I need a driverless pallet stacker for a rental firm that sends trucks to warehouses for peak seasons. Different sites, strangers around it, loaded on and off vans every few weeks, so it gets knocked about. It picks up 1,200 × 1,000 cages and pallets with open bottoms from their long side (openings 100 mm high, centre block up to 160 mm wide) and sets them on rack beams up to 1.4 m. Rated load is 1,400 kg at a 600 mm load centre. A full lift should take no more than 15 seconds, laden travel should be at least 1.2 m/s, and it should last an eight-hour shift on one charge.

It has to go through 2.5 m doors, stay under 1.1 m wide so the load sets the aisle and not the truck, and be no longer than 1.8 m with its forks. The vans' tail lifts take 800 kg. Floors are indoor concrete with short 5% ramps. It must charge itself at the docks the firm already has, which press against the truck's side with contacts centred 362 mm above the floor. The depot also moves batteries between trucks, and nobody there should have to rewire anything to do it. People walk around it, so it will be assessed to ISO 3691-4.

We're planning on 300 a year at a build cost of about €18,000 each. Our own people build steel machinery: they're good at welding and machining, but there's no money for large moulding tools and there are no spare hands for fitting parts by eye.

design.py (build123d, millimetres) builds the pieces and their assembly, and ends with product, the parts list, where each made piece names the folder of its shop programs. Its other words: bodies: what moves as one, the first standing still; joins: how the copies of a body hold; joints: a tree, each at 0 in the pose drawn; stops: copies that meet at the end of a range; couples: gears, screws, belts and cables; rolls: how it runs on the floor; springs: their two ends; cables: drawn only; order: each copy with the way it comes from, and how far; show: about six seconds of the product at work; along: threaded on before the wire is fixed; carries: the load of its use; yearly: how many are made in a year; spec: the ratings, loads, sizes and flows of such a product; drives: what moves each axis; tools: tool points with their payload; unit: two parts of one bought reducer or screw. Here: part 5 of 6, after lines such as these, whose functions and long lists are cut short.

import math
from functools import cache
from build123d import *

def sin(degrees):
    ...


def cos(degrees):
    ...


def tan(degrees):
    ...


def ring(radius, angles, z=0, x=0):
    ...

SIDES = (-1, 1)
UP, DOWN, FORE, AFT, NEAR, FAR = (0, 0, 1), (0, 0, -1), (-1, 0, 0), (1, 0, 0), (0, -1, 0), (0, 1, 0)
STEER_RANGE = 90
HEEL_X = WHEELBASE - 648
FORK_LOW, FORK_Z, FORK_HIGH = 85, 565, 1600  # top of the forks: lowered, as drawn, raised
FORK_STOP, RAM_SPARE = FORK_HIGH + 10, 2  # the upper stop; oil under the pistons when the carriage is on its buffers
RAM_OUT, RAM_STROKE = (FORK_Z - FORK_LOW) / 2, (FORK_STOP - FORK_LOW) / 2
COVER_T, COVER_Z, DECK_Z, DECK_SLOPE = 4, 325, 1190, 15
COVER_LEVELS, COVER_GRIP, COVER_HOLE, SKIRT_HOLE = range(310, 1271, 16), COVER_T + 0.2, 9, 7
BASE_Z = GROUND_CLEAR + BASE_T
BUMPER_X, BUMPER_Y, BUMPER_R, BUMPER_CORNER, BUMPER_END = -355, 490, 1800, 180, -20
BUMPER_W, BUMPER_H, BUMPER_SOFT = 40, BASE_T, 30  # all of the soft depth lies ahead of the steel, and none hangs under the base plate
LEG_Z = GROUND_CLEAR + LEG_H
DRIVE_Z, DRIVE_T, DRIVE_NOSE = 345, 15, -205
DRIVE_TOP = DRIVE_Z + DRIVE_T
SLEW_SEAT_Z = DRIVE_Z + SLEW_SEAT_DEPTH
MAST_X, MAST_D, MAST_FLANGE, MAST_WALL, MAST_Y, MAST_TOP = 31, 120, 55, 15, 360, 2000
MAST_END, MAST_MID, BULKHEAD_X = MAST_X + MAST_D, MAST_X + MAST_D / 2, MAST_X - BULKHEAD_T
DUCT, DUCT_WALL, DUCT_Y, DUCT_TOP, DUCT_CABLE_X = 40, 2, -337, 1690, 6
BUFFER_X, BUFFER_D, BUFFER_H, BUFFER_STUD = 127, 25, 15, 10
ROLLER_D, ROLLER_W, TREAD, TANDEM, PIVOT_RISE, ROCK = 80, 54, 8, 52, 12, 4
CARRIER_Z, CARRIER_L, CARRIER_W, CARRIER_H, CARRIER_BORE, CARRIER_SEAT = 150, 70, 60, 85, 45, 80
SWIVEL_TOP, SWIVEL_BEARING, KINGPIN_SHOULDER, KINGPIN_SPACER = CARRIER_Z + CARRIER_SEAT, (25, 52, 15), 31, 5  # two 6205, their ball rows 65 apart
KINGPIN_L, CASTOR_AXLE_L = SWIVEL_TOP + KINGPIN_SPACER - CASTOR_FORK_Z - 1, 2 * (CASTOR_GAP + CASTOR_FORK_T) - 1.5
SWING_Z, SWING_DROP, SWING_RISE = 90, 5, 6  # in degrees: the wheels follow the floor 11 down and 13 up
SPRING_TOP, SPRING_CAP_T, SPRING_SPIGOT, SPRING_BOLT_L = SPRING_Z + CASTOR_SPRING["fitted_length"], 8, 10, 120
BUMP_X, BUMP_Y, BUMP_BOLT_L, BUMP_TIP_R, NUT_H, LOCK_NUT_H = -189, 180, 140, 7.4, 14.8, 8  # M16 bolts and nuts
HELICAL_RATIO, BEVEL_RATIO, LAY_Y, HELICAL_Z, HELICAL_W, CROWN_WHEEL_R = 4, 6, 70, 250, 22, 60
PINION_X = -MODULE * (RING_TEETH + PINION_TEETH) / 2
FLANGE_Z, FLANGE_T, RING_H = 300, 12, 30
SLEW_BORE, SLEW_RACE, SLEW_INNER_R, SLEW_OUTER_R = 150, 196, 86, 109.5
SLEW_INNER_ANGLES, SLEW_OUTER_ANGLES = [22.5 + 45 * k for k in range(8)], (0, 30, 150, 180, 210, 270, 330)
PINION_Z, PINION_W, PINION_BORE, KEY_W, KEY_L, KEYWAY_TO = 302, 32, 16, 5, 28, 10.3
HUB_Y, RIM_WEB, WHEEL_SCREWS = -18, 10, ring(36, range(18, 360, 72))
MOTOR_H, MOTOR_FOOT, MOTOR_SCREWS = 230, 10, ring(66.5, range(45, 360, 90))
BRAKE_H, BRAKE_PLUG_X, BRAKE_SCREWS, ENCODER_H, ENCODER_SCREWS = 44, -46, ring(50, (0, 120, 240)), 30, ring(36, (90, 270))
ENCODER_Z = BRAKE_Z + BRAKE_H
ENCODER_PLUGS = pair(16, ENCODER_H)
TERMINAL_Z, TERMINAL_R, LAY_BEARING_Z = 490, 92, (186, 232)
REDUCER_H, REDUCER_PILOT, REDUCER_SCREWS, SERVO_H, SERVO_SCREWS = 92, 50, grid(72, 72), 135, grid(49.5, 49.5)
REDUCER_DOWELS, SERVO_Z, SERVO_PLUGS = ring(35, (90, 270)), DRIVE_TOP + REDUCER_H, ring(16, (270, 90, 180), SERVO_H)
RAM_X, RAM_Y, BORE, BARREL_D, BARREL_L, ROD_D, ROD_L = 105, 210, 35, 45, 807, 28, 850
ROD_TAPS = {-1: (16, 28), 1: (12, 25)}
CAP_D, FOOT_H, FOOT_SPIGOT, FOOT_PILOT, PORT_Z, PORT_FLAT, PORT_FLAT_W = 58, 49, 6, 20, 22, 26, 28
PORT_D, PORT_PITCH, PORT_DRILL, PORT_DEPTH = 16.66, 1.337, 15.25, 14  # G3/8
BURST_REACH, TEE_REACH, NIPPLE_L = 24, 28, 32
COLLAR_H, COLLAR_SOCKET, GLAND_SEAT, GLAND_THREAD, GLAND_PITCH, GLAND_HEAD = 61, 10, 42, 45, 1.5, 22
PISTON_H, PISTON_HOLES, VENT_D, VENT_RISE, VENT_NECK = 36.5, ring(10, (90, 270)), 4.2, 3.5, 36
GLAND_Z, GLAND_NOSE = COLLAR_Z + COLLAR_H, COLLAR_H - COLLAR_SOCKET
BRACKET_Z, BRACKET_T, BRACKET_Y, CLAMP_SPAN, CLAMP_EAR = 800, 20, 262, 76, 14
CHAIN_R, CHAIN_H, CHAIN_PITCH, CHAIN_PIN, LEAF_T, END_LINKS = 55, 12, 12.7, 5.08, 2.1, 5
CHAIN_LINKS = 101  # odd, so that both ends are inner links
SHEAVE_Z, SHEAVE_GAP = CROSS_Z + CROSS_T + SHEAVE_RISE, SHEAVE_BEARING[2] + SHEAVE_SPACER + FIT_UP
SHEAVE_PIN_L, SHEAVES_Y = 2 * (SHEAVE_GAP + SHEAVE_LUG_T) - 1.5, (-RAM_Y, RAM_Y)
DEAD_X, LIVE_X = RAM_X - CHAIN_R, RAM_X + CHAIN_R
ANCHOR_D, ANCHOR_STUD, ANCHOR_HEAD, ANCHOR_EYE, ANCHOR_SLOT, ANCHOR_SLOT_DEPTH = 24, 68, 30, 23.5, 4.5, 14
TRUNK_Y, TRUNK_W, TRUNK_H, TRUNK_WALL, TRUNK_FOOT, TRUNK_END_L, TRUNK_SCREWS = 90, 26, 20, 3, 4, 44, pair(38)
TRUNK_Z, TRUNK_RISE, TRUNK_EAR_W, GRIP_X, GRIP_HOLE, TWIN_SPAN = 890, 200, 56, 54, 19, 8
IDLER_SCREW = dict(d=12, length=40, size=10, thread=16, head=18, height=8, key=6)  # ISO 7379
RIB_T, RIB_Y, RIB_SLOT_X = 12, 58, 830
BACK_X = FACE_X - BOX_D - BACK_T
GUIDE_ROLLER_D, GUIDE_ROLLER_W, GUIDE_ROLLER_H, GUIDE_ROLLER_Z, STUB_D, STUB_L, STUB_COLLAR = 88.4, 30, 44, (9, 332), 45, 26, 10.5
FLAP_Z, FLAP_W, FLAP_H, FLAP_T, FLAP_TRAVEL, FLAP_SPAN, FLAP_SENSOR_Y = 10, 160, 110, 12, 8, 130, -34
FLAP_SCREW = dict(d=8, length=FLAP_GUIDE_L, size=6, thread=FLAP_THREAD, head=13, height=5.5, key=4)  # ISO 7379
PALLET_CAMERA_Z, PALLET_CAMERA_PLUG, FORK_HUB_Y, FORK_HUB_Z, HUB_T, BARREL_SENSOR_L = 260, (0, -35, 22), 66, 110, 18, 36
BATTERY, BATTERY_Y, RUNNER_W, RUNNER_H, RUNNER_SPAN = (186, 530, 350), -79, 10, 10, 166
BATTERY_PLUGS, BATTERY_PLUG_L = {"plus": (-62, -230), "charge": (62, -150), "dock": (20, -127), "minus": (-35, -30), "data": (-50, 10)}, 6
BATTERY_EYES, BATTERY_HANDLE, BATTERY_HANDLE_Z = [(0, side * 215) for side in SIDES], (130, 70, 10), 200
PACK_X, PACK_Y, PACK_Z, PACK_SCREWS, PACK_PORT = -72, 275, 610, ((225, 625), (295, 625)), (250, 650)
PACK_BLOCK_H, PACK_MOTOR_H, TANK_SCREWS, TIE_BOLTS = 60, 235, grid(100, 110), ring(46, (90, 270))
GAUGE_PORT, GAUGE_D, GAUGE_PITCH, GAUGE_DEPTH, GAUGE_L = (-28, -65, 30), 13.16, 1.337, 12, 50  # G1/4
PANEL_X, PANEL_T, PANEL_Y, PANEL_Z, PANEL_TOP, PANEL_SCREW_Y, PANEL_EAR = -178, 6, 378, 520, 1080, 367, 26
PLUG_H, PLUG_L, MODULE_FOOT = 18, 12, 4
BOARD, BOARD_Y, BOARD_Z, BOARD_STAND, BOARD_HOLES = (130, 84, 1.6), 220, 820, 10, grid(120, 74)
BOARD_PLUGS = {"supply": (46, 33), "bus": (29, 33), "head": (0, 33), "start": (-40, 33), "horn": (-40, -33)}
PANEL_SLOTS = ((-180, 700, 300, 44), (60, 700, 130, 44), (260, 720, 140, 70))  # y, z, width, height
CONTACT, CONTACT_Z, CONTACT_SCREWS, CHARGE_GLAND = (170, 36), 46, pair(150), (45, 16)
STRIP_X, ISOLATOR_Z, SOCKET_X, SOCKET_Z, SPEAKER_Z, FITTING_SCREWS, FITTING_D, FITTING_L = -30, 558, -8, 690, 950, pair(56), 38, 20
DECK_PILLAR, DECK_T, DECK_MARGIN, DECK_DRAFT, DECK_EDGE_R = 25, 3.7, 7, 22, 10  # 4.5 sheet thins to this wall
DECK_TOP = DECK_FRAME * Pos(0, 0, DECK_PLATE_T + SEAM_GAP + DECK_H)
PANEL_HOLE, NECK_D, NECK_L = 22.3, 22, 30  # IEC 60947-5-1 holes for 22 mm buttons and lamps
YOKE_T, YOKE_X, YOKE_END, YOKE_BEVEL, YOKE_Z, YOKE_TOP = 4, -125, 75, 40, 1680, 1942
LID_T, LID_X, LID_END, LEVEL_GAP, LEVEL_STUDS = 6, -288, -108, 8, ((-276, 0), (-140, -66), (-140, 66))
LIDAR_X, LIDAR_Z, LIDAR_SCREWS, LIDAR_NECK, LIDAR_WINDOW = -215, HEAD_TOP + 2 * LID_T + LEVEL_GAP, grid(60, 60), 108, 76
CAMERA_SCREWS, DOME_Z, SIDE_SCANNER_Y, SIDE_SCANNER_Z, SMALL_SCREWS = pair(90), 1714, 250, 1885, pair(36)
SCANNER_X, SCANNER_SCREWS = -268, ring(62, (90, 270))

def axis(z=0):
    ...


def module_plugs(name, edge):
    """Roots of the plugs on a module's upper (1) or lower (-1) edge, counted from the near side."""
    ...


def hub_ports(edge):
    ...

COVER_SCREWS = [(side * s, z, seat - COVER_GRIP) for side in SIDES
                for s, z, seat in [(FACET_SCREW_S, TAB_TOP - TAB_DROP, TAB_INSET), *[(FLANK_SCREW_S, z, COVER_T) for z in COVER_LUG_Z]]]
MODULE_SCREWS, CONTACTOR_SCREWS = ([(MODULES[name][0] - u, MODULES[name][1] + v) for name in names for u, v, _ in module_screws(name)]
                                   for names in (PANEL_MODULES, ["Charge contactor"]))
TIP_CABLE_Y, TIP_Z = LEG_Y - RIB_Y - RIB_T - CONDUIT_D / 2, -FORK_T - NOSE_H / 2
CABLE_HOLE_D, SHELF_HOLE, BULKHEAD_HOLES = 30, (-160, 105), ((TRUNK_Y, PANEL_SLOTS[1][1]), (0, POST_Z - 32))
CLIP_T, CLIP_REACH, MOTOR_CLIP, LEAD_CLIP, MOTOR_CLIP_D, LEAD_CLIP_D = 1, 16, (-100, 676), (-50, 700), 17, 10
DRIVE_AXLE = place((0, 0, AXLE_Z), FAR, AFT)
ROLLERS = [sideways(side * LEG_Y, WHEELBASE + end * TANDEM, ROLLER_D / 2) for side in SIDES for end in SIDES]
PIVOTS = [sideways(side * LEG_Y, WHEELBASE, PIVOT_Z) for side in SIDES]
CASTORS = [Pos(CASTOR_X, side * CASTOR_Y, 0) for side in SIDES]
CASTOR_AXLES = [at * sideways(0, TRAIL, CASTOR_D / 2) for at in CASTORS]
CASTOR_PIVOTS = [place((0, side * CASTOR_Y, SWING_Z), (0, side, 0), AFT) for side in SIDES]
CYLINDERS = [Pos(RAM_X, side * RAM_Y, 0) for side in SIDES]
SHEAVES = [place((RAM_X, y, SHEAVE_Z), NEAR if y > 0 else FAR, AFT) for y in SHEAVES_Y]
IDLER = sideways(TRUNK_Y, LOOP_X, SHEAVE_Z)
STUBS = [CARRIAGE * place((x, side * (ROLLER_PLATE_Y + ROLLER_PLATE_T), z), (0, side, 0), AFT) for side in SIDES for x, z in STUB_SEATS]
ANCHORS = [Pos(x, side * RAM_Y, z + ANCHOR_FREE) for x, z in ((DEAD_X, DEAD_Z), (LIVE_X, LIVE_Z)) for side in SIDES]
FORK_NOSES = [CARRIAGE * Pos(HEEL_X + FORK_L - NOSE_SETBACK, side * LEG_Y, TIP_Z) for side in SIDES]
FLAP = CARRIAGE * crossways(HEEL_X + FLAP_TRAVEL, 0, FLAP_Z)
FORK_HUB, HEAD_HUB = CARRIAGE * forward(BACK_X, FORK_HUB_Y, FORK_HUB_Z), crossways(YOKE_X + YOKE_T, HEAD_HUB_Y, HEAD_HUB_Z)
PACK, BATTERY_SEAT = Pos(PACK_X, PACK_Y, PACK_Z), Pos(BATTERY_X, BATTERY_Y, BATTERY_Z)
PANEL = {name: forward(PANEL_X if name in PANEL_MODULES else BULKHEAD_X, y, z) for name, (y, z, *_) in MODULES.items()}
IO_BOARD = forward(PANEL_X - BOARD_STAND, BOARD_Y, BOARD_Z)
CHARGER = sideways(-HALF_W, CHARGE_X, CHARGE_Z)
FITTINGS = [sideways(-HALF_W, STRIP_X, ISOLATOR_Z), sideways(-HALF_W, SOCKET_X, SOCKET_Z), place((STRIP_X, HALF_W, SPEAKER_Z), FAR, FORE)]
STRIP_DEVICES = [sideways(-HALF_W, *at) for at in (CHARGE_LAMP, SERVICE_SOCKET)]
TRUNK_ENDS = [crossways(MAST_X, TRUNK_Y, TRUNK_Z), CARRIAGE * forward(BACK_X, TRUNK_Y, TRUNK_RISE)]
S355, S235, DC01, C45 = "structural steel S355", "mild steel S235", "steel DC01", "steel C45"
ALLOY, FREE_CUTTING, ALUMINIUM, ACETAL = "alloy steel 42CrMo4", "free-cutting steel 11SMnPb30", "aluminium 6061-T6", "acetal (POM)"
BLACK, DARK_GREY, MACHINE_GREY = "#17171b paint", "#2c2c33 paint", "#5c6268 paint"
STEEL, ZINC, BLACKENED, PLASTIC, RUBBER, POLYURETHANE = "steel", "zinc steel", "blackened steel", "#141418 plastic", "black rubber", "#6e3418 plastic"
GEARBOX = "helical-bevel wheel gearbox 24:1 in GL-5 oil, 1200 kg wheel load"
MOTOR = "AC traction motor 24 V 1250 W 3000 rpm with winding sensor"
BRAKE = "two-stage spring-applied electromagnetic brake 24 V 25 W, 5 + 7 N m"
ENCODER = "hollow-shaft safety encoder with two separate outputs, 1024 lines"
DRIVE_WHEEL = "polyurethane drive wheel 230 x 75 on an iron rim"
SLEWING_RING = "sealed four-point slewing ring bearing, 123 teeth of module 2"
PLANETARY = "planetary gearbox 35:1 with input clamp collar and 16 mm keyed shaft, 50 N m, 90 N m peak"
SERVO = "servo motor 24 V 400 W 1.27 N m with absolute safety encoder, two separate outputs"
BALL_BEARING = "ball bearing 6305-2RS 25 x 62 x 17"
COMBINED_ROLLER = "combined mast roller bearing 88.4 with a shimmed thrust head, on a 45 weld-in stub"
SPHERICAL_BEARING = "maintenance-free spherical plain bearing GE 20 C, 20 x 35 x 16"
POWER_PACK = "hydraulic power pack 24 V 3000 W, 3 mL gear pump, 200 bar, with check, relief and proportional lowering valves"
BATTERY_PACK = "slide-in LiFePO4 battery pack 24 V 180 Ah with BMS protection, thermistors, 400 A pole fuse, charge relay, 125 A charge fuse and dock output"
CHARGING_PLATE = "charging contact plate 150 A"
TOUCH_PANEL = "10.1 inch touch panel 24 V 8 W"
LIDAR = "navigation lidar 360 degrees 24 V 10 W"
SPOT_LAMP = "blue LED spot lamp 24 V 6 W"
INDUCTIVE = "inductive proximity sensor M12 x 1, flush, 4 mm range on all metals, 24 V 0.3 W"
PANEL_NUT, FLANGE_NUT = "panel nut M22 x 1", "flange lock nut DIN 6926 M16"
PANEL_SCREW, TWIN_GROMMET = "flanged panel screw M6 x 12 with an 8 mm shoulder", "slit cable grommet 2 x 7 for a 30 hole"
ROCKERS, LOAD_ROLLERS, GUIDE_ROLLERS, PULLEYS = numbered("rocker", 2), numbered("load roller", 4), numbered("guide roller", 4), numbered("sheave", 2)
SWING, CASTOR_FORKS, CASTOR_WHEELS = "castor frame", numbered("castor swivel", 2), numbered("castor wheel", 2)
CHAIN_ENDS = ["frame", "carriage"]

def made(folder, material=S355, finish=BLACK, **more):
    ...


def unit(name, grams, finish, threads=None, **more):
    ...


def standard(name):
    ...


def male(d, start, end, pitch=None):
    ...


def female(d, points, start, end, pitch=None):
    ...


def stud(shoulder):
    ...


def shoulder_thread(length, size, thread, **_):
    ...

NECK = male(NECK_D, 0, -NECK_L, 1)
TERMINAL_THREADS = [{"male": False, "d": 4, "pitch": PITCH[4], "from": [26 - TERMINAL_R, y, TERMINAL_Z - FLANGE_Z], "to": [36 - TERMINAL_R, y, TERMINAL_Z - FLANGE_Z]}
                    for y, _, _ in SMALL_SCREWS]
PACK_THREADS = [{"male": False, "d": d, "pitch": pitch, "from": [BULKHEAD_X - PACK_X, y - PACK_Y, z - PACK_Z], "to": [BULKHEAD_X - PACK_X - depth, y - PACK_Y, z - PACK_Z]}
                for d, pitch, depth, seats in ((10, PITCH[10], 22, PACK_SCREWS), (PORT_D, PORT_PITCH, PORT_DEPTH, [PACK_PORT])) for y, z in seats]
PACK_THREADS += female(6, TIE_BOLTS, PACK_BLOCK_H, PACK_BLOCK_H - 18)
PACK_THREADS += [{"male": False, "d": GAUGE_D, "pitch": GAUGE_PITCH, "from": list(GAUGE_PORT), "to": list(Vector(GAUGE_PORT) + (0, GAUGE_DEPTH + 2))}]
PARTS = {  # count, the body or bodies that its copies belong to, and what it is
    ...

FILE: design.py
    "Roller housing": (2, "frame", made("roller_housing")),
    "Tunnel cheek": (2, "frame", made("tunnel_cheek")),
    "Tunnel back": (1, "frame", made("tunnel_back")),
    "Drive plate": (1, "frame", made("drive_plate")),
    "Bulkhead": (1, "frame", made("bulkhead")),
    "Leg gusset": (2, "frame", made("leg_gusset")),
    "Near side plate": (1, "frame", made("near_side_plate")),
    "Far side plate": (1, "frame", made("far_side_plate")),
    "Door lintel": (2, "frame", made("door_lintel")),
    "Door batten": (3, "frame", made("door_batten")),
    "Battery door": (1, "frame", made("battery_door")),
    "Pump door": (1, "frame", made("pump_door")),
    "Door screw": (8, "frame", standard("ISO7380 M6x16")),
    "Sill": (2, "frame", made("sill", S355, DARK_GREY)),
    "Upright": (2, "frame", made("upright")),
    "Mast shoe": (2, "frame", made("mast_shoe")),
    "Mast tie": (2, "frame", made("mast_tie")),
    "Cable duct": (1, "frame", made("cable_duct", S235, BLACK)),
    "Grab rail": (1, "frame", made("grab_rail", S235, BLACK)),
    "Energy chain trough": (1, "frame", made("energy_chain_trough", S235, BLACK)),
    "Sensor post": (1, "frame", made("sensor_post", S235, BLACK)),
    "Anchor bracket": (1, "frame", made("anchor_bracket")),
    "Battery tray": (1, "frame", made("battery_tray", S235, BLACK)),
    "Cover lug": (12, "frame", made("cover_lug")),
    "Cover tab": (2, "frame", made("cover_tab")),
    "Deck plate": (1, "frame", made("deck_plate")),
    "Lifting eye": (2, "frame", made("lifting_eye")),
    "Guard tab": (4, "frame", made("guard_tab")),
    "Mast guard": (1, "frame", made("mast_guard", "PC", "clear")),
    "Mast guard screw": (4, "frame", unit(PANEL_SCREW, 5, BLACKENED, male(6, -COVER_GRIP, -12))),
    "Mast crown": (1, "frame", made("mast_crown")),
    "Crown screw": (4, "frame", standard("ISO7380 M8x25")),
    "Grease screw": (2, "frame", standard("ISO7380 M8x12")),
    "Lashing bolt": (2, "frame", standard("ISO4017 M12x20")),
    "Buffer": (4, "frame", unit("rubber buffer 25 x 15 with M8 stud", 18, RUBBER, male(8, 0, -BUFFER_STUD), material="rubber NR")),
    "Trunk grommet": (1, "frame", unit(TWIN_GROMMET, 9, RUBBER, material="rubber EPDM")),
    "Twin grommet": (1, "frame", unit(TWIN_GROMMET, 9, RUBBER, material="rubber EPDM")),
    "Cable grip": (1, "frame", unit("slit strain-relief grommet for two 7 mm cables", 4, RUBBER, material="rubber EPDM")),
    "Shelf grommet": (1, "frame", unit("cable bush 24 for a 30 hole in 15 plate", 7, RUBBER, material="rubber EPDM")),
    "Lead grommet": (2, "frame", unit("cable grommet 16 for a 22 hole", 3, RUBBER, material="rubber EPDM")),
    "Hood grommet": (2, "frame", unit("slit cable grommet 6 for a 22 hole", 3, RUBBER, material="rubber EPDM")),
    "Motor cable clip": (1, "frame", unit("P-clip DIN 3016 17 x 12", 8, ZINC)),
    "Lead clip": (1, "frame", unit("P-clip DIN 3016 10 x 12", 5, ZINC)),
    "Clip screw": (2, "frame", standard("ISO7380 M5x10")),
    # Load rollers
    "Rocker": (4, ROCKERS, made("rocker", S355, ZINC)),
    "Rocker bush": (4, ROCKERS, unit("wrapped PTFE-lined bush 20 x 23 x 8", 6, "bronze")),
    "Rocker pin": (2, "frame", made("rocker_pin", ALLOY, BLACKENED)),
    "Rocker set screw": (2, "frame", standard("ISO4026 M6x12")),

    "Roller axle": (4, ROCKERS, made("roller_axle", ALLOY, BLACKENED)),
    "Roller core": (4, LOAD_ROLLERS, made("roller_core", C45, BLACKENED)),
    "Roller tyre": (4, LOAD_ROLLERS, made("roller_tyre", "TPU", POLYURETHANE)),
    "Roller bearing inner ring": (8, ROCKERS, standard("BEARING 6204")),
    "Roller bearing outer ring": (8, LOAD_ROLLERS, standard("BEARING 6204")),
    "Distance tube": (6, sorted(ROCKERS * 2) + CASTOR_FORKS, made("distance_tube", FREE_CUTTING, BLACKENED)),
    "Bearing spacer": (12, sorted(ROCKERS * 4) + sorted(CASTOR_FORKS * 2), made("bearing_spacer", FREE_CUTTING, BLACKENED)),
    # Castors
    "Castor core": (2, CASTOR_WHEELS, made("castor_core", ALUMINIUM, "aluminium")),
    "Castor tyre": (2, CASTOR_WHEELS, made("castor_tyre", "TPU", POLYURETHANE)),
    "Castor bearing inner ring": (4, CASTOR_FORKS, standard("BEARING 6204")),
    "Castor bearing outer ring": (4, CASTOR_WHEELS, standard("BEARING 6204")),
    "Castor crown": (2, CASTOR_FORKS, made("castor_crown", S355, ZINC)),
    "Castor cheek": (4, CASTOR_FORKS, made("castor_cheek", S355, ZINC)),
    "Kingpin": (2, CASTOR_FORKS, made("kingpin", S355, ZINC, threads=stud(KINGPIN_L))),
    "Castor axle": (4, CASTOR_FORKS + [SWING] * 2, made("castor_axle", ALLOY, BLACKENED, threads=stud(CASTOR_AXLE_L))),
    "Swivel bearing inner ring": (4, CASTOR_FORKS, standard("BEARING 6205")),
    "Swivel bearing outer ring": (4, SWING, standard("BEARING 6205")),
    "Kingpin tube": (2, CASTOR_FORKS, made("kingpin_tube", FREE_CUTTING, BLACKENED)),
    "Kingpin spacer": (2, CASTOR_FORKS, made("kingpin_spacer", FREE_CUTTING, BLACKENED)),
    "Castor carrier": (2, SWING, made("castor_carrier")),
    "Castor arm": (4, SWING, made("castor_arm")),
    "Castor beam": (1, SWING, made("castor_beam")),
    "Pivot block": (2, "frame", made("pivot_block", S355, BLACKENED)),
    "Pivot bearing inner ring": (2, SWING, unit(SPHERICAL_BEARING, 33, STEEL)),
    "Pivot bearing outer ring": (2, "frame", unit(SPHERICAL_BEARING, 32, STEEL)),
    "Pivot spacer": (4, SWING, made("pivot_spacer", FREE_CUTTING, BLACKENED)),
    "Pivot block screw": (4, "frame", standard("ISO4762 M10x25")),
    "Spring seat": (2, SWING, made("spring_seat")),
    "Castor spring": (2, "frame", made("castor_spring", "spring steel", BLACKENED)),
    "Spring cap": (2, "frame", made("spring_cap", FREE_CUTTING, BLACKENED)),
    "Preload nut": (2, "frame", standard("ISO4032 M16")),
    "Preload lock nut": (2, "frame", standard("ISO4035 M16")),
    "Preload bolt": (2, "frame", standard(f"ISO4017 M16x{SPRING_BOLT_L}")),
    "Bump bolt": (2, "frame", standard(f"ISO4017 M16x{BUMP_BOLT_L}")),
    "Bump lock nut": (2, "frame", standard("ISO4035 M16")),
    "Axle nut": (6, CASTOR_FORKS + [SWING] * 2 + ["ram"] * 2, unit(FLANGE_NUT, 45, ZINC, female(16, axis(), 0, 16))),
    "Kingpin nut": (2, CASTOR_FORKS, unit(FLANGE_NUT, 45, ZINC, female(16, axis(), 0, 16))),
    # Drive unit
    "Gear case": (1, "swivel", unit(GEARBOX, 12500, MACHINE_GREY, female(6, MOTOR_SCREWS, FLANGE_Z, FLANGE_Z - FLANGE_T), material="ductile iron")),
    "Wheel shaft": (1, "drive wheel", unit(GEARBOX, 2300, STEEL, female(10, WHEEL_SCREWS, HUB_Y, HUB_Y + 11))),
    "Wheel shaft seal": (1, "swivel", unit(GEARBOX, 20, RUBBER, material="rubber NBR")),
    "Outer taper bearing": (1, "swivel", unit(GEARBOX, 220, STEEL)),
    "Inner taper bearing": (1, "swivel", unit(GEARBOX, 115, STEEL)),
    "Lay shaft": (1, "lay shaft", unit(GEARBOX, 1800, STEEL)),
    "Lay shaft bearing": (2, "swivel", unit(GEARBOX, 65, STEEL)),
    "Input pinion": (1, "drive rotor", unit(GEARBOX, 75, STEEL)),
    "Drive motor housing": (1, "swivel", unit(MOTOR, 2300, "aluminium", female(6, BRAKE_SCREWS, MOTOR_H, MOTOR_H - 14) + TERMINAL_THREADS)),
    "Drive motor stator": (1, "swivel", unit(MOTOR, 6800, "copper")),
    "Drive motor rotor": (1, "drive rotor", unit(MOTOR, 3800, STEEL)),
    "Rotor bearing": (2, "swivel", unit(MOTOR, 105, STEEL)),
    "Terminal box": (1, "swivel", unit("keyed three-pole power plug 250 A", 150, PLASTIC)),
    "Terminal screw": (2, "swivel", standard("ISO4762 M4x35")),
    "Motor screw": (4, "swivel", standard("ISO4762 M6x20")),
    "Brake body": (1, "swivel", unit(BRAKE, 2400, ZINC, female(4, ENCODER_SCREWS, BRAKE_H, BRAKE_H - 10))),
    "Brake disc": (1, "drive rotor", unit(BRAKE, 150, STEEL)),
    "Brake screw": (3, "swivel", standard("ISO4762 M6x55")),
    "Drive encoder": (1, "swivel", unit(ENCODER, 130, PLASTIC)),
    "Code disc": (1, "drive rotor", unit(ENCODER, 25, "aluminium")),
    "Encoder screw": (2, "swivel", standard("ISO4762 M4x12")),
    "Drive rim": (1, "drive wheel", unit(DRIVE_WHEEL, 4400, MACHINE_GREY, material="cast iron")),
    "Drive tyre": (1, "drive wheel", unit(DRIVE_WHEEL, 1450, POLYURETHANE, material="TPU")),
    "Wheel screw": (5, "drive wheel", standard("ISO4762 M10x20")),
    # Steering
    "Slewing gear ring": (1, "swivel", unit(SLEWING_RING, 3800, STEEL,
                                              female(8, ring(SLEW_OUTER_R, SLEW_OUTER_ANGLES), 0, 18) + female(10, [(0, SLEW_OUTER_R)], RING_H, RING_H - 16))),
    "Slewing inner ring": (1, "frame", unit(SLEWING_RING, 3900, STEEL,
                                              female(10, ring(SLEW_INNER_R, SLEW_INNER_ANGLES), SLEW_SEAT_Z - FLANGE_Z, SLEW_SEAT_Z - FLANGE_Z - 24))),
    "Ring dowel": (2, "frame", standard("ISO2338 8x24")),
    "Gear case dowel": (1, "swivel", standard("ISO2338 8x24")),
    "Gear case screw": (7, "swivel", standard("ISO4762 M8x25")),
    "Slewing ring screw": (8, "frame", standard("ISO4762 M10x35")),
    "Steering dog screw": (1, "swivel", standard("ISO4762 M10x12")),
    "Steering stop screw": (2, "frame", standard("ISO4762 M10x12")),
    "Zero switch": (1, "frame", unit(INDUCTIVE, 25, "nickel", male(12, 0, -30, 1))),
    "Zero switch nut": (1, "frame", standard("ISO4035 M12x1")),
    "Steering gearbox": (1, "frame", unit(PLANETARY, 1900, "aluminium", female(4, SERVO_SCREWS, REDUCER_H, REDUCER_H - 12))),
    "Gearbox dowel": (2, "frame", standard("ISO2338 8x24")),
    "Steering shaft": (1, "steering pinion", unit(PLANETARY, 1000, STEEL, female(6, axis(), 1 - PINION_W / 2, 18 - PINION_W / 2))),
    "Steering sun": (1, "steering rotor", unit(PLANETARY, 30, STEEL)),
    "Steering pinion": (1, "steering pinion", made("steering_pinion", ALLOY, BLACKENED)),
    "Pinion key": (1, "steering pinion", unit("parallel key DIN 6885 A 5 x 5 x 28", 5, STEEL)),
    "Pinion washer": (1, "steering pinion", unit("large washer ISO 7094 6.6 x 22 x 2", 5, ZINC)),
    "Pinion screw": (1, "steering pinion", standard("ISO4762 M6x16")),
    "Steering gearbox screw": (4, "frame", standard("ISO4762 M6x20")),
    "Steering motor stator": (1, "frame", unit(SERVO, 1000, PLASTIC)),
    "Steering motor rotor": (1, "steering rotor", unit(SERVO, 420, STEEL)),
    "Servo screw": (4, "frame", standard("ISO4762 M4x16")),
    # Cylinders
    "Cylinder foot": (2, "frame", made("cylinder_foot")),
    "Cylinder barrel": (2, "frame", made("cylinder_barrel")),
    "Cylinder collar": (2, "frame", made("cylinder_collar", S355, BLACK, threads=female(GLAND_THREAD, axis(), COLLAR_H, COLLAR_H - 23, GLAND_PITCH))),
    "Cylinder gland": (2, "frame", made("cylinder_gland", C45, BLACKENED, threads=male(GLAND_THREAD, -4, -22, GLAND_PITCH))),
    "Gland O-ring": (2, "frame", standard("ORING 37x3")),
    "Rod bush": (2, "frame", unit("wrapped PTFE-lined bush 28 x 32 x 25", 35, "bronze")),
    "Rod seal": (2, "frame", unit("hydraulic rod seal, NBR with fabric heel, 28 x 36 x 4.5, 250 bar", 3, RUBBER, material="rubber NBR")),
    "Rod wiper": (2, "frame", unit("rod wiper NBR 28 x 36 x 4.5", 2, RUBBER, material="rubber NBR")),
    "Piston": (2, "ram", made("piston", "phosphor bronze", "bronze", threads=stud(PISTON_H))),
    "Piston seal": (2, "ram", unit("hydraulic piston seal, NBR with fabric heel, 35 x 27 x 4.5, 250 bar", 3, RUBBER, material="rubber NBR")),
    "Piston rod": (2, "ram", made("piston_rod", "hardened shaft steel", "chrome",
                               threads=female(16, axis(), 0, ROD_TAPS[-1][1]) + female(12, axis(), ROD_L, ROD_L - ROD_TAPS[1][1]))),
    "Burst valve": (2, "frame", unit("hose burst valve in a G3/8 banjo with bonded seals", 170, ZINC, male(PORT_D, 0, -12, PORT_PITCH))),
    "Breather": (2, "frame", unit("sintered breather plug M5", 3, "brass", male(5, 0, -5))),
    "Cylinder clamp": (2, "frame", made("cylinder_clamp")),
    "Clamp screw": (4, "frame", standard("ISO4762 M8x30")),
    # Crosshead and chains
    "Crosshead": (1, "ram", made("crosshead")),
    "Crosshead screw": (2, "ram", standard("ISO4762 M12x40")),
    "Sheave lug": (4, "ram", made("sheave_lug")),
    "Sheave": (2, PULLEYS, made("sheave", ALLOY, BLACKENED)),
    "Sheave bearing inner ring": (4, "ram", unit(BALL_BEARING, 75, STEEL)),
    "Sheave bearing outer ring": (4, PULLEYS, unit(BALL_BEARING, 155, STEEL)),
    "Sheave spacer": (4, "ram", made("sheave_spacer", FREE_CUTTING, BLACKENED)),
    "Sheave pin": (2, "ram", made("sheave_pin", ALLOY, BLACKENED, threads=stud(SHEAVE_PIN_L))),
    "Idler lug": (1, "ram", made("idler_lug")),
    "Idler": (1, "idler", made("idler", ACETAL, PLASTIC)),
    "Idler screw": (1, "ram", unit("shoulder screw ISO 7379 12 x 40, M10", 58, BLACKENED, shoulder_thread(**IDLER_SCREW))),
    "Chain anchor": (4, CHAIN_ENDS, made("chain_anchor", ALLOY, BLACKENED, threads=male(16, -4, -ANCHOR_STUD))),
    "Anchor pin": (4, CHAIN_ENDS, unit("hardened anchor pin for BL444 leaf chain", 5, BLACKENED)),
    "Split pin": (4, CHAIN_ENDS, unit("split pin ISO 1234 1.6 x 10", 0.2, ZINC)),
    "Chain end": (4, CHAIN_ENDS, unit(f"leaf chain BL444, 12.7 pitch, {CHAIN_LINKS} links, 44 kN", 80, BLACKENED)),
    "Anchor lock nut": (4, CHAIN_ENDS, standard("ISO4035 M16")),
    "Anchor nut": (4, CHAIN_ENDS, standard("ISO7040 M16")),
    # Carriage
    "Face plate": (1, "carriage", made("face_plate")),
    "Fork rib": (4, "carriage", made("fork_rib")),
    "Fork doubler": (4, "carriage", made("fork_doubler")),
    "Fork": (2, "carriage", made("fork")),
    "Fork nose": (2, "carriage", made("fork_nose")),
    "Heel block": (6, "carriage", made("heel_block")),
    "Fork conduit": (2, "carriage", made("fork_conduit", S235, BLACK)),
    "Carriage rim": (1, "carriage", made("carriage_rim", S235, BLACK)),
    "Back plate": (1, "carriage", made("back_plate")),
    "Roller plate": (2, "carriage", made("roller_plate")),
    "Chain lug": (2, "carriage", made("chain_lug")),
    "Guide roller stub": (4, "carriage", unit(COMBINED_ROLLER, 1010, STEEL, material=S355)),
    "Guide roller": (4, GUIDE_ROLLERS, unit(COMBINED_ROLLER, 780, STEEL)),
    "Thrust head": (4, "carriage", unit(COMBINED_ROLLER, 75, STEEL)),
    "Load flap": (1, "flap", made("load_flap", ALUMINIUM, BLACK)),
    "Flap bush": (4, "carriage", unit("wrapped PTFE-lined bush 8 x 10 x 8", 2, "bronze")),
    "Flap shoulder screw": (2, "flap", unit("shoulder screw ISO 7379 8 x 60, M6", 30, BLACKENED, shoulder_thread(**FLAP_SCREW))),
    "Flap spring": (1, "carriage", made("flap_spring", "stainless steel 304", "stainless steel")),
    "Spring seat screw": (1, "carriage", standard("ISO4762 M8x8")),
    "Load sensor": (1, "carriage", unit(INDUCTIVE, 25, "nickel", male(12, 0, -30, 1))),
    "Load sensor nut": (1, "carriage", standard("ISO4035 M12x1")),
    "Tip sensor": (2, "carriage", unit("diffuse photoelectric sensor M12 x 1, 24 V 0.5 W", 25, "nickel", male(12, 0, -30, 1))),
    "Tip sensor nut": (4, "carriage", standard("ISO4035 M12x1")),
    "Pallet camera": (1, "carriage", unit("3D pallet camera 24 V 5 W", 220, PLASTIC)),
    "Sensor hub": (2, CHAIN_ENDS, unit("M12 sensor and Ethernet hub 24 V 3 W", 260, PLASTIC)),
    "Carriage fitting screw": (4, "carriage", standard("ISO4762 M4x10")),
    "Energy chain end": (2, CHAIN_ENDS, unit("end bracket of a plastic energy chain 20 x 26, least radius 48, 1200 long", 20, PLASTIC, material="PA6-GF30")),
    "Energy chain screw": (4, CHAIN_ENDS, standard("ISO4762 M4x10")),
    "Wire eye": (1, "carriage", unit("draw-wire anchor post M6", 14, ZINC, male(6, 0, -8))),
    "Height encoder": (1, "frame", unit("draw-wire absolute safety encoder 2 m, two channels, 24 V 1 W", 650, PLASTIC, female(4, SMALL_SCREWS, 0, -10))),
    "Top sensor": (1, "frame", unit("inductive safety block sensor, 8 mm range, 24 V 0.3 W", 90, PLASTIC, female(4, SMALL_SCREWS, 0, -10))),
    "Crown sensor screw": (4, "frame", standard("ISO7380 M4x16")),
    # Hydraulic pack, battery and controls
    "Valve block": (1, "frame", unit(POWER_PACK, 5500, "aluminium", PACK_THREADS)),
    "Pressure sensor": (1, "frame", unit("two-channel safety pressure transmitter G1/4, 250 bar, PL d category 3, 24 V 1 W", 140, "stainless steel",
                                           male(GAUGE_D, 0, -GAUGE_DEPTH, GAUGE_PITCH))),
    "Oil tank": (1, "frame", unit(POWER_PACK, 5000, "#e8e4d4 plastic", female(6, TANK_SCREWS, 0, -17), material="HDPE")),
    "Tank screw": (4, "frame", standard("ISO4762 M6x75")),
    "Pump motor": (1, "frame", unit(POWER_PACK, 14500, BLACK)),
    "Motor tie bolt": (2, "frame", unit("motor tie bolt M6 x 250", 55, ZINC, male(6, -226, -250))),
    "Pack screw": (2, "frame", standard("ISO4762 M10x25")),
    "Hose tee": (1, "frame", unit("double banjo fitting G3/8 with bonded seals", 190, ZINC, male(PORT_D, 0, -12, PORT_PITCH))),
    "Battery": (1, "frame", unit(BATTERY_PACK, 58000, "#2b4a78 paint", female(10, BATTERY_EYES, BATTERY[2], BATTERY[2] - 18))),
    "Battery runner": (2, "frame", unit(BATTERY_PACK, 60, PLASTIC, material="HDPE")),
    "Battery stop": (1, "frame", made("battery_stop", ALUMINIUM, "aluminium")),
    "Battery screw": (2, "frame", standard("ISO4762 M6x40")),
    "Battery strap": (2, "frame", made("battery_strap", S235, ZINC)),
    "Strap screw": (2, "frame", standard("ISO7380 M8x12")),
    "Electrical plate": (1, "frame", made("electrical_plate", ALUMINIUM, "aluminium")),
    "Near slot edging": (1, "frame", unit("rubber grommet strip for 6 mm plate, 670 long", 18, RUBBER, material="rubber EPDM")),
    "Middle slot edging": (1, "frame", unit("rubber grommet strip for 6 mm plate, 330 long", 9, RUBBER, material="rubber EPDM")),
    "Far slot edging": (1, "frame", unit("rubber grommet strip for 6 mm plate, 400 long", 11, RUBBER, material="rubber EPDM")),
    "Plate screw": (4, "frame", standard("ISO7380 M6x20")),
    "Traction controller": (1, "frame", unit("AC traction controller 24 V 200 A with precharge and safe torque off, CANopen", 1500, "aluminium")),
    "Pump controller": (1, "frame", unit("DC pump controller 24 V 250 A with precharge, safe enable and proportional valve output, CANopen", 1500, "aluminium")),
    "Main fuse": (1, "frame", unit("fuse holder with 300 A main fuse, 40 A steering fuse, 15 A control fuse and 10 A key fuse", 200, "#a02020 plastic")),
    "Contactor": (1, "frame", unit("sealed main contactor 24 V 500 A with mirror contact", 480, PLASTIC)),
    "Converter": (1, "frame", unit("isolated DC/DC converter 24 V to 24 V 200 W", 520, "aluminium")),
    "Steering drive": (1, "frame", unit("servo drive 24 V 25 A, 60 A peak, with safe torque off, CANopen", 420, PLASTIC)),
    "Computer": (1, "frame", unit("fanless industrial computer 24 V 30 W, CAN and Ethernet", 1600, MACHINE_GREY)),
    "Safety controller": (1, "frame", unit("two-channel safety controller with encoder inputs and buffered brake outputs 24 V 10 W", 950, "#f0c010 plastic")),
    "Radio": (1, "frame", unit("WLAN client with Ethernet switch 24 V 6 W", 330, "#2b4a78 paint")),
    "Inertial sensor": (1, "frame", unit("inertial measurement unit 24 V 1 W, CANopen", 70, "#d86a18 paint")),
    "Power relay": (1, "frame", unit("two-pole power relay 24 V 20 A with 60 s off-delay", 140, PLASTIC)),
    "Charge contactor": (1, "frame", unit("changeover contactor 24 V 150 A, break before make, with coil suppressor and lamp terminal", 750, PLASTIC)),
    "Charge contactor screw": (2, "frame", standard("ISO4762 M4x10")),
    "Module screw": (len(MODULE_SCREWS), "frame", standard("ISO4762 M4x10")),
    "IO board": (1, "frame", made("io_board", "FR4", "green")),
    "Board pillar": (4, "frame", unit("hexagon pillar M3 x 10, male and female", 2, "brass", male(3, 0, -6) + female(3, axis(), BOARD_STAND, BOARD_STAND - 7))),
    "Board screw": (4, "frame", standard("ISO4762 M3x6")),
    # Covers and what they carry
    "Cover": (1, "frame", made("cover", "ABS", "#f8640a paint")),
    "Skirt": (1, "frame", made("skirt", DC01, DARK_GREY)),
    "Kick plate": (2, "frame", made("kick_plate", S235, DARK_GREY)),
    "Cover screw": (len(COVER_SCREWS), "frame", unit(PANEL_SCREW, 5, BLACKENED, male(6, -COVER_GRIP, -12))),
    "Skirt screw": (4, "frame", standard("ISO7380 M6x12")),
    "Motor guard": (1, "frame", made("motor_guard", DC01, BLACK)),
    "Guard screw": (4, "frame", standard("ISO7380 M6x10")),
    "Bumper": (1, "frame", unit("sealed pressure-sensitive safety edge 30 x 15 with clip foot", 500, RUBBER, material="rubber EPDM")),
    "Bumper rail": (1, "frame", unit("aluminium C-rail 15 x 10 for a safety edge, bent and drilled by its maker", 275, BLACK, material=ALUMINIUM)),
    "Bumper screw": (6, "frame", standard("ISO7380 M4x12")),
    "Floor scanner": (1, "frame", unit("safety laser scanner 24 V 4 W", 670, PLASTIC)),
    "Scanner screw": (2, "frame", standard("ISO4762 M5x16")),
    "Scanner hood": (1, "frame", made("scanner_hood")),
    "Hood screw": (2, "frame", standard("ISO7380 M6x12")),
    "Charging plate": (1, "frame", unit(CHARGING_PLATE, 560, "#0c8a4e plastic", female(4, [(x, side * CONTACT_Z) for x, _, _ in CONTACT_SCREWS for side in SIDES], 13, 2))),
    "Charging contact": (2, "frame", unit(CHARGING_PLATE, 260, STEEL)),
    "Contact screw": (4, "frame", standard("ISO7380 M4x12")),
    "Charging plate screw": (4, "frame", standard("ISO4762 M5x12")),
    "Isolator": (1, "frame", unit("battery isolator switch 24 V 500 A", 230, "#701818 plastic")),
    "Charging socket": (1, "frame", unit("manual charging socket 24 V 160 A", 140, "#55555a plastic")),
    "Speaker": (1, "frame", unit("voice alarm sounder 24 V 5 W", 120, PLASTIC)),
    "Fitting screw": (6, "frame", standard("ISO7380 M4x10")),
    "Charge lamp": (1, "frame", unit("LED pilot lamp 24 V 0.5 W for a 22 mm hole", 25, "#1c7a48 plastic", NECK)),
    "Service socket": (1, "frame", unit("M12 CAN service socket for a 22 mm hole", 30, "#55555a plastic", NECK)),
    "Strip nut": (2, "frame", unit(PANEL_NUT, 8, "nickel", female(NECK_D, axis(), 0, 5, 1))),
    # Deck
    "Deck": (1, "frame", made("deck", "ABS", "#b0b0ae plastic")),
    "Deck pillar": (4, "frame", unit("hexagon pillar M5 x 25, male and female", 16, ZINC,
                                       male(5, 0, -6) + female(5, axis(), DECK_PILLAR, DECK_PILLAR - 12))),
    "Deck screw": (4, "frame", standard("ISO7380 M5x12")),
    "Screen pod": (1, "frame", made("screen_pod", "ABS", "#3c3e42 plastic")),
    "Screen fascia": (1, "frame", made("screen_fascia", ALUMINIUM, DARK_GREY)),
    "Pod washer": (8, "frame", standard("ISO7089 M4")),
    "Pod screw": (4, "frame", standard("ISO7380 M4x16")),
    "Pod nut": (4, "frame", standard("ISO10511 M4")),
    "Touch screen": (1, "frame", unit(TOUCH_PANEL, 750, PLASTIC)),
    "Screen glass": (1, "frame", unit(TOUCH_PANEL, 150, "#a4a8b0 plastic", material="glass")),
    "Screen screw": (4, "frame", standard("TAPPING 2.9x16")),
    "Stop button": (2, "frame", unit("emergency stop button 22 mm, two break contacts", 60, "#c01820 plastic", NECK)),
    "Push button": (2, "frame", unit("push button 22 mm, for start and reset", 35, "stainless steel", NECK)),
    "Antenna": (2, "frame", unit("WLAN stub antenna for a 22 mm hole", 70, PLASTIC, NECK)),
    "Key switch": (2, "frame", unit("key switch 22 mm, for enable and mode", 60, PLASTIC, NECK)),
    "Deck nut": (8, "frame", unit(PANEL_NUT, 8, "nickel", female(NECK_D, axis(), 0, 5, 1))),
    # Sensor head
    "Head yoke": (1, "frame", made("head_yoke", S235, BLACK)),
    "Head box": (1, "frame", made("head_box", S235, BLACK)),
    "Head lid": (1, "frame", made("head_lid", S355, BLACK, threads=female(6, LEVEL_STUDS, 0, LID_T))),
    "Yoke screw": (6, "frame", standard("ISO7380 M8x16")),
    "Levelling stud": (3, "frame", standard("ROD M6x30")),
    "Levelling nut": (6, "frame", standard("ISO4032 M6")),
    "Levelling plate": (1, "frame", made("levelling_plate", ALUMINIUM, BLACK)),
    "Lidar": (1, "frame", unit(LIDAR, 720, "#24282c paint", female(5, LIDAR_SCREWS, 0, 10))),
    "Lidar window": (1, "frame", unit(LIDAR, 120, "#6a1c22 plastic")),
    "Lidar screw": (4, "frame", standard("ISO7380 M5x12")),
    "Lidar cap": (1, "frame", made("lidar_cap")),
    "Lidar cap screw": (2, "frame", standard("ISO4762 M4x10")),
    "Lamp bracket": (1, "frame", made("lamp_bracket", S235, BLACK)),
    "Camera bracket": (1, "frame", made("camera_bracket", S235, BLACK)),
    "Bracket screw": (4, "frame", standard("ISO4762 M4x8")),
    "Depth camera": (1, "frame", unit("3D obstacle camera 24 V 6 W", 420, PLASTIC, female(4, CAMERA_SCREWS, 0, 10))),
    "Dome camera": (1, "frame", unit("recording camera 24 V 3 W", 180, PLASTIC, female(4, SMALL_SCREWS, 0, 10))),
    "Side scanner": (2, "frame", unit("obstacle laser scanner 24 V 4 W", 190, PLASTIC, female(4, SMALL_SCREWS, 0, 10))),
    "Head sensor screw": (8, "frame", standard("ISO4762 M4x12")),
    "Head hub screw": (2, "frame", standard("ISO4762 M4x8")),
    "Spot lamp": (2, "frame", unit(SPOT_LAMP, 260, PLASTIC, NECK)),
    "Spot lens": (2, "frame", unit(SPOT_LAMP, 40, "#2a30ff plastic")),
    "Green lamp": (2, "frame", unit("LED signal lamp 24 V 2 W for a 22 mm hole", 55, "#b8ffd0 plastic", NECK)),
    "Lamp nut": (4, "frame", unit(PANEL_NUT, 8, "nickel", female(NECK_D, axis(), 0, 5, 1))),
}


def every(*names):
    """All copies of these pieces; a name with its number stands for itself."""
    return [copy for name in names for copy in ([f"{name}-{k + 1}" for k in range(PARTS[name][0])] if name in PARTS else [name])]


def some(name, *numbers):
    return [f"{name}-{k}" for k in numbers]


def bodies():
    found = {"frame": []}
    for name, (count, owners, _) in PARTS.items():
        owners = [owners] if isinstance(owners, str) else owners
        for k, copy in enumerate(every(name)):
            found.setdefault(owners[k * len(owners) // count], []).append(copy)
    return found


def joined(how, name, *others):
    """Joins each copy of a piece to the copy of each other piece that it stands at."""
    own = every(name)
    return [[copy, every(other)[k * len(every(other)) // len(own)], how] for other in others for k, copy in enumerate(own)]


# All welds are MAG, laid before painting or plating: bevelled at the roller housings, plug welds through the back plate, fillets elsewhere.
# The forks' tops are welded through at the heel, and the toes ground smooth. The anchor bracket's fillets stop 25 each side of an anchor.
# The guide rollers' stubs are welded all round on both faces of their plates, with roller and thrust head taken off.
# The conduits are brazed by torch. Screws from M8 are class 10.9; every thread in metal that has no lock nut gets medium thread locker.
JOINS = [
    *joined("weld", "Leg", "Base plate", "Bulkhead", "Roller housing"),
    *joined("weld", "Tunnel cheek", "Base plate", "Leg", "Drive plate", "Tunnel back"),
    *joined("weld", "Bulkhead", "Base plate", "Drive plate", "Near side plate", "Far side plate", "Anchor bracket", "Battery tray", "Deck plate"),
    *joined("weld", "Leg gusset", "Leg", "Bulkhead", "Base plate"),
    *joined("weld", "Upright", "Base plate", "Bulkhead"),
    *joined("weld", "Mast shoe", "Upright", "Base plate"),
    *joined("weld", "Mast tie", "Upright-1", "Upright-2"),
    *joined("weld", "Near side plate", "Base plate", "Drive plate", "Battery tray", *some("Cover lug", 1, 2, 3)),
    *joined("weld", "Far side plate", "Base plate", "Drive plate", "Door batten-3", *some("Cover lug", 7, 8, 9)),
    *joined("weld", "Door lintel", "Bulkhead", "Deck plate"),
    *joined("weld", "Door lintel-1", "Door batten-1", "Cover lug-6"), *joined("weld", "Door lintel-2", "Door batten-2", "Cover lug-12"),
    *joined("weld", "Battery door", *some("Cover lug", 4, 5)), *joined("weld", "Pump door", *some("Cover lug", 10, 11)),
    *joined("weld", "Kick plate", "Skirt"),
    *joined("weld", "Grab rail", "Deck plate", "Cable duct"),
    *joined("weld", "Energy chain trough", "Bulkhead", "Mast tie-1", "Mast tie-2"),
    *joined("weld", "Sill", "Base plate"), ["Sill-1", "Near side plate-1", "weld"], ["Sill-2", "Far side plate-1", "weld"],
    *joined("weld", "Tunnel back", "Leg-1", "Leg-2", "Drive plate"),
    *joined("weld", "Cover tab", "Deck plate"),
    *joined("weld", "Lifting eye", "Deck plate"),
    *joined("weld", "Guard tab", "Upright"),
    *joined("weld", "Cable duct", "Deck plate", "Upright-1"),
    *joined("weld", "Sensor post", "Bulkhead", "Mast tie-1"),
    *joined("weld", "Kingpin", "Castor crown"),
    *joined("weld", "Castor cheek", "Castor crown"),
    *joined("weld", "Castor arm", "Castor carrier", "Spring seat"),
    *joined("weld", "Castor carrier", "Castor beam"),
    *joined("weld", "Cylinder barrel", "Cylinder foot", "Cylinder collar"),
    *joined("weld", "Sheave lug", "Crosshead"), *joined("weld", "Idler lug", "Crosshead"),
    *joined("weld", "Fork rib", "Face plate", "Fork", "Fork nose", "Back plate"),
    *joined("weld", "Fork", "Face plate", "Fork nose"),
    *joined("weld", "Fork doubler", "Fork rib", "Face plate"),
    *joined("weld", "Heel block", "Face plate", "Back plate"),
    ["Fork conduit-1", "Fork rib-2", "solder"], ["Fork conduit-2", "Fork rib-3", "solder"],
    *joined("weld", "Carriage rim", "Face plate", "Back plate"),
    *joined("weld", "Roller plate", "Back plate", "Face plate"),
    *joined("weld", "Guide roller stub", "Roller plate"),
    *joined("weld", "Chain lug", "Back plate"),
    *joined("weld", "Head box", "Head yoke", "Head lid"),
    *joined("overmould", "Roller tyre", "Roller core"),
    *joined("overmould", "Castor tyre", "Castor core"),
    *joined("press", "Roller bearing outer ring", "Roller core"),
    *joined("press", "Roller bearing inner ring", "Roller axle"),
    *joined("press", "Castor bearing outer ring", "Castor core"),
    *joined("press", "Swivel bearing outer ring", "Castor carrier"),
    *joined("press", "Sheave bearing outer ring", "Sheave"),
    *joined("press", "Rocker bush", "Rocker"),
    *joined("press", "Pivot bearing outer ring", "Pivot block"),
    *joined("press", "Rod bush", "Cylinder gland"),
    *joined("press", "Ring dowel", "Slewing inner ring"),
    *joined("press", "Gear case dowel", "Slewing gear ring"),
    *joined("press", "Gearbox dowel", "Steering gearbox"),
    *[[bush, plate, "press"] for bush, plate in zip(every("Flap bush"), every("Face plate", "Back plate") * 2)],
    *joined("press", "Input pinion", "Drive motor rotor"),  # drawn onto the shaft's keyed taper by a nut
    *joined("clamp", "Steering sun", "Steering motor rotor"),  # by the gearbox's own collar, whose slit and screw aren't drawn
    *joined("snap", "Twin grommet", "Bulkhead"), *joined("snap", "Trunk grommet", "Bulkhead"), *joined("snap", "Cable grip", "Anchor bracket"),
    *joined("snap", "Bumper", "Bumper rail"),
    *joined("glue", "Screen glass", "Touch screen"),
    *joined("linked", "Anchor pin", "Chain end", "Split pin"),  # pins through eyes, not rings
    *[[f"Roller axle-{first + a}", f"Rocker-{first + b}", "press"] for first in (1, 3) for a in (0, 1) for b in (0, 1)],
    *joined("clamp", "Cylinder clamp", "Cylinder barrel"),
]


def hinge(name, on, at, way, moves=None, **more):
    return {"name": name, "type": "hinge", "on": on, "moves": moves or name, "at": list(at), "axis": list(way), **more}


def slide(name, on, at, way, travel, moves=None, **more):
    return {**hinge(name, on, at, way, moves, **more), "type": "slide", "range": list(travel)}


JOINTS = [
    hinge("steer", "frame", (0, 0, FLANGE_Z + RING_H / 2), UP, "swivel", range=[-STEER_RANGE, STEER_RANGE]),  # the dog meets a stop screw 2.6 degrees further on
    hinge("drive", "swivel", DRIVE_AXLE.position, FAR, "drive wheel"),
    slide("lift", "frame", (MAST_MID, 0, FORK_Z), UP, (FORK_LOW - FORK_Z, FORK_STOP - FORK_Z), "carriage"),
    slide("ram", "frame", (RAM_X, RAM_Y, GLAND_Z), UP, (-RAM_OUT, RAM_STROKE - RAM_OUT)),
    hinge("lay shaft", "swivel", (0, LAY_Y, LAY_BEARING_Z[1]), UP),
    hinge("drive rotor", "swivel", (0, 0, FLANGE_Z + MOTOR_H / 2), UP),
    hinge("steering pinion", "frame", (PINION_X, 0, DRIVE_TOP), UP),
    hinge("steering rotor", "frame", (PINION_X, 0, SERVO_Z), UP),
    slide("flap", "carriage", FLAP.position, FORE, (0, FLAP_TRAVEL)),
    *[hinge(name, "ram", at.position, FAR) for name, at in zip(PULLEYS, SHEAVES)],
    hinge("idler", "ram", IDLER.position, FAR),
    *[hinge(name, "carriage", (at * Pos(0, 0, GUIDE_ROLLER_H / 2)).position, FAR) for name, at in zip(GUIDE_ROLLERS, STUBS)],
    # It is the floor under both rollers that sets a rocker
    *[hinge(name, "frame", at.position, FAR, range=[-ROCK, ROCK], holds_by="load") for name, at in zip(ROCKERS, PIVOTS)],
    *[hinge(name, ROCKERS[k // 2], ROLLERS[k].position, FAR) for k, name in enumerate(LOAD_ROLLERS)],
    # The floor sets the castor frame against its springs. Body first, the castors take 1380 N between them and 24 N more for each mm that they rise,
    # so the drive wheel keeps 4670 N empty and 5420 N laden; forks first, 460 N more. The nuts set the preload, and the bump bolts follow the drive tyre's wear
    hinge(SWING, "frame", CASTOR_PIVOTS[0].position, FAR, range=[-SWING_DROP, SWING_RISE], holds_by="load"),
    *[hinge(name, SWING, at.position + (0, 0, CARRIER_Z + SWIVEL_BEARING[2] / 2), UP) for name, at in zip(CASTOR_FORKS, CASTORS)],
    *[hinge(name, on, at.position, FAR) for name, on, at in zip(CASTOR_WHEELS, CASTOR_FORKS, CASTOR_AXLES)],
]


# ---------------------------------------------------------------- chains, hoses and cables

HOSE, MAIN, CHARGE, PHASE, SUPPLY, LEAD, WIRE = 14, 14, 9, 8, 7, 4.5, 1  # diameters; MAIN is 70 mm2, CHARGE 25 mm2, PHASE 16 mm2, finely stranded
BEND, RED, ORANGE, VIOLET, GREEN = 3.2, "#b01818 plastic", "#e06a10 plastic", "#5a2a80 plastic", "#2a8a40 plastic"
HOSE_BEND_R = 110  # EN 853 1SN DN 6 hose for 225 bar, whose least radius is 100
ABOVE, BELOW = 1, -1
SLOT_Z, TOP_LANE, HIGH_LANE, LOW_LANE = PANEL_SLOTS[0][1], BULKHEAD_HOLES[1][1], 928, 690
FRONT_LANE, BACK_LANE, HUB_LANE, HORN_LANE, POST_LANE = PANEL_X - 68, PANEL_X + 23, YOKE_X + YOKE_T + HUB_T / 2, 318, MAST_X + 26
FORK_LANE, KEY_LANE, KEY_LANE_Z = BACK_X - HUB_T / 2, PANEL_X - 48, 1143


def point(frame, *at):
    return (frame * Pos(*at)).position


def level(at, z):
    return Vector(*tuple(at)[:2], z)


def laid(d, corners, body="frame", radius=None):
    """Points and headings along the corners, which are rounded to the radius, or else to BEND diameters."""
    corners = [Vector(corner) for corner in corners]
    headings = [(b - a).normalized() for a, b in zip(corners, corners[1:])]
    points = [(corners[0], headings[0])]
    for corner, before, after in zip(corners[1:], headings, headings[1:]):
        angle, inward, r = before.get_angle(after), before.cross(after).cross(before).normalized(), radius or BEND * d
        steps = math.ceil(angle / 31)
        for a in (angle * k / steps for k in range(steps + 1)):
            points.append((corner + before * r * (sin(a) - tan(angle / 2)) + inward * r * (1 - cos(a)), before * cos(a) + inward * sin(a)))
    return [[body, list(at), list(heading)] for at, heading in [*points, (corners[-1], headings[-1])]]


def cable(d, corners, finish=RUBBER, body="frame", then=(), radius=None):
    return {"d": d, "finish": finish, "through": [*laid(d, corners, body, radius), *then]}

def plug(name, edge, k=0):
    return point(PANEL[name], module_plugs(name, edge)[k]) + (0, 0, edge * PLUG_L)


def board_plug(name):
    return point(IO_BOARD, *BOARD_PLUGS[name], BOARD[2] + 3.5)


def battery_plug(name):
    return point(BATTERY_SEAT, *BATTERY_PLUGS[name], -BATTERY_PLUG_L)


def port(hub, edge, k):
    return point(hub, hub_ports(edge)[k]) + (0, 0, edge * PLUG_L)


def into(socket, *corners):
    """On from the last corner at its height, then upright into the socket."""
    return [*corners, level(socket, Vector(corners[-1]).Z), socket]


def link(d, a, b, z, out=0, finish=RUBBER):
    """From one upright plug to another at height z, passing out in front of the plugs between them."""
    run = math.copysign(4.2 * d, b.Y - a.Y)
    detour = [level(a, z) + (-out, run), level(b, z) + (-out, -run)] if out else []
    return cable(d, into(b, a, level(a, z), *detour), finish)


def stepped(d, upper, lower, finish=RUBBER):
    """From a plug down to one that faces it a little to the side."""
    return cable(d, [upper, upper - (0, 0, 20), lower + (0, 0, 20), lower], finish)


def from_deck(hole, z, start=-NECK_L):
    neck = point(DECK_TOP, *hole, start)
    return [neck, level(neck, z) + ((neck.Z - z) * tan(DECK_SLOPE), 0)]


def from_back(frame, x, depth=PLUG_L):
    """From the plug behind a sensor or lamp, straight on to x."""
    start, way = point(frame, 0, 0, -depth), Plane(frame).z_dir
    return [start, start + way * ((x - start.X) / way.X)]


def from_safety(k, y, z=LOW_LANE):
    """From under the safety controller, down in front of the controls to y and z."""
    start = plug("Safety controller", BELOW, k)
    return [start, level(start, HIGH_LANE), (FRONT_LANE, start.Y, HIGH_LANE), (FRONT_LANE, y, z)]


def from_traction(k, z):
    start = plug("Traction controller", ABOVE, k)
    return [start, level(start, z)]


def up_duct(start, side):
    """From a plug above the controls to the top of the duct, whose three leads lie side by side."""
    y, z = DUCT_Y + 5 * side, TOP_LANE + 6 * side
    return [start, level(start, z), (DUCT_CABLE_X, y, z), (DUCT_CABLE_X, y, DUCT_TOP + 24 - 12 * side)]


def to_head(edge, k, *corners, d=LEAD, finish=RUBBER):
    return cable(d, into(port(HEAD_HUB, edge, k), *corners), finish)


def to_fork(edge, k, *corners):
    return cable(LEAD, into(port(FORK_HUB, edge, k), *corners), body="carriage")


def to_swivel(d, corners, clip, stand, rise, socket, finish):
    """On from the last corner to its place in a clip on the bulkhead, from which it hangs free down to the drive unit."""
    x, z = BULKHEAD_X - CLIP_T - stand - d / 2, clip[1] + rise
    return cable(d, [*corners, (x, Vector(corners[-1]).Y, z), (x, clip[0] + 12, z)], finish, then=laid(d, [socket + (0, 0, 10), socket], "swivel"))


def three_cores(bundle):
    """Three single cores that lie in a trefoil along the bundle's way."""
    cores, side = [[], [], []], Vector(FAR)
    for body, at, heading in bundle["through"]:
        side = Vector(heading).cross(side).cross(Vector(heading))
        for core, offset in zip(cores, ring((bundle["d"] - PHASE) / 2, (0, 120, 240))):
            core.append([body, list(Plane(at, side, heading).from_local_coords(offset)), heading])
    return [{**bundle, "d": PHASE, "through": core} for core in cores]


def over_ram(front, back, y, z):
    """Half a turn from x = front to x = back, which rises with the ram."""
    middle, r = (front + back) / 2, (back - front) / 2
    return [["ram", [middle - r * cos(a), y, z + r * sin(a)], [sin(a), 0, cos(a)]] for a in range(0, 181, 30)]


def chain(k):
    dead, live = (point(at, 0, 0, ANCHOR_EYE + END_LINKS * CHAIN_PITCH + CHAIN_H / 2) for at in ANCHORS[k::2])
    return cable(CHAIN_H, [dead, dead + (0, 0, CHAIN_PITCH)], BLACKENED, then=[*over_ram(DEAD_X, LIVE_X, live.Y, SHEAVE_Z), ["carriage", list(live), list(DOWN)]])


def energy_chain():
    dead, live = TRUNK_MOUTHS
    return cable(TRUNK_H, [dead, dead + (0, 0, TRUNK_END_L)], PLASTIC, then=[*over_ram(dead.X, live.X, TRUNK_Y, SHEAVE_Z), ["carriage", list(live), list(DOWN)]])


def to_carriage(start, side, lane, k, finish):
    """Through the middle slot, the bulkhead and the grip, and inside the energy chain to the carriage's hub."""
    (dead, live), socket = (at + (0, side * TWIN_SPAN / 2) for at in TRUNK_MOUTHS), port(FORK_HUB, ABOVE, k)
    y, slot_y, turn = dead.Y, dead.Y - 18, 904
    down = [live, live - (0, 0, TRUNK_END_L + 4), socket + (0, 0, 6), socket]
    return cable(SUPPLY, [start, level(start, turn), (lane, start.Y, turn), (lane, slot_y, SLOT_Z), (BACK_LANE, slot_y, SLOT_Z), (0, y, SLOT_Z), (GRIP_X + 0.5, y, SLOT_Z),
                          (GRIP_X, y, BRACKET_Z + BRACKET_T + 10), level(dead, TRUNK_Z - 30), dead], finish,
                 then=[*over_ram(dead.X, live.X, y, SHEAVE_Z), *laid(SUPPLY, down, "carriage")])


def charge_cables():
    """The plus pole goes through the changeover contactor to socket or plate; the minus pole is common."""
    (battery, battery_minus), (socket, socket_minus), (plate, plate_minus) = (
        [at + (5 * side, 0) for side in SIDES]
        for at in (battery_plug("charge"), point(FITTINGS[1], 0, 0, -FITTING_L), point(CHARGER, 0, CHARGE_GLAND[0], -CHARGE_GLAND[1])))
    at_rest, common, docked = plug("Charge contactor", ABOVE, 1), plug("Charge contactor", ABOVE, 2), plug("Charge contactor", BELOW)
    drop = socket_minus + (0, 40, -6)
    return [cable(CHARGE, [battery, battery - (0, 0, 60), common + (0, 0, 20), common], RED),
            cable(CHARGE, [socket, socket + (0, 70), at_rest + (0, 0, 40), at_rest], RED),
            cable(CHARGE, into(docked, plate, plate + (0, 85)), RED),
            cable(CHARGE, into(battery_minus, socket_minus + (0, 0, 6))),
            cable(CHARGE, [socket_minus - (0, 0, 6), drop, level(drop, ISOLATOR_Z - 40), plate_minus + (0, 44), plate_minus])]


def from_strip(k, run):
    neck = point(STRIP_DEVICES[k], 0, 0, -NECK_L)
    return [neck, neck + (0, run)]


def from_floor(k, z, *start):
    """Through the scanner's hood and the drive plate, and up in front of the controls."""
    socket, x, y = plug("Safety controller", BELOW, k), start[-1].X, SHELF_HOLE[1] - 3
    across = [(x, y, start[-1].Z)] if start[-1].Y != y else []
    return cable(LEAD, into(socket, *start, *across, (x, y, z), (FRONT_LANE, socket.Y, z), (FRONT_LANE, socket.Y, HIGH_LANE)))


def tip_lead(side, k):
    start = point(FORK_NOSES[side > 0], 8 - BARREL_SENSOR_L, 0, 0)
    return to_fork(BELOW, k, start, start - (50, 0), (HEEL_X + RIB_SLOT_X - 15, side * TIP_CABLE_Y, start.Z), (FORK_LANE, side * TIP_CABLE_Y, start.Z))


TEE = Vector(BULKHEAD_X + TEE_REACH, *PACK_PORT)
RAM_PORTS = [point(at, -PORT_FLAT - BURST_REACH, 0, LEG_Z + PORT_Z + NIPPLE_L) for at in CYLINDERS]
ISOLATOR_IN, ISOLATOR_OUT = (point(FITTINGS[0], side * 9, 0, -FITTING_L) for side in SIDES)
PLUS, FUSE_IN = battery_plug("plus"), plug("Main fuse", BELOW, 3)
TRUNK_MOUTHS = [point(at, 0, TRUNK_END_L / 2, TRUNK_FOOT + TRUNK_H / 2) for at in TRUNK_ENDS]
ENCODER_OUT = [Vector(at) + (0, 0, ENCODER_Z + PLUG_L) for at in ENCODER_PLUGS]
SERVO_OUT = [Vector(at) + (PINION_X, 0, SERVO_Z + PLUG_L) for at in SERVO_PLUGS]
SPEAKER, ZERO_SWITCH = point(FITTINGS[2], 0, 0, -FITTING_L), Vector(0, SLEW_OUTER_R, DRIVE_Z - 3 + BARREL_SENSOR_L)
SCANNER_OUT, BUMPER_OUT = Vector(SCANNER_X + 50 + PLUG_L, 0, BASE_Z + 26), Vector(BUMPER_X + BUMPER_SOFT - LEAD, SHELF_HOLE[1] - 3, BASE_Z)
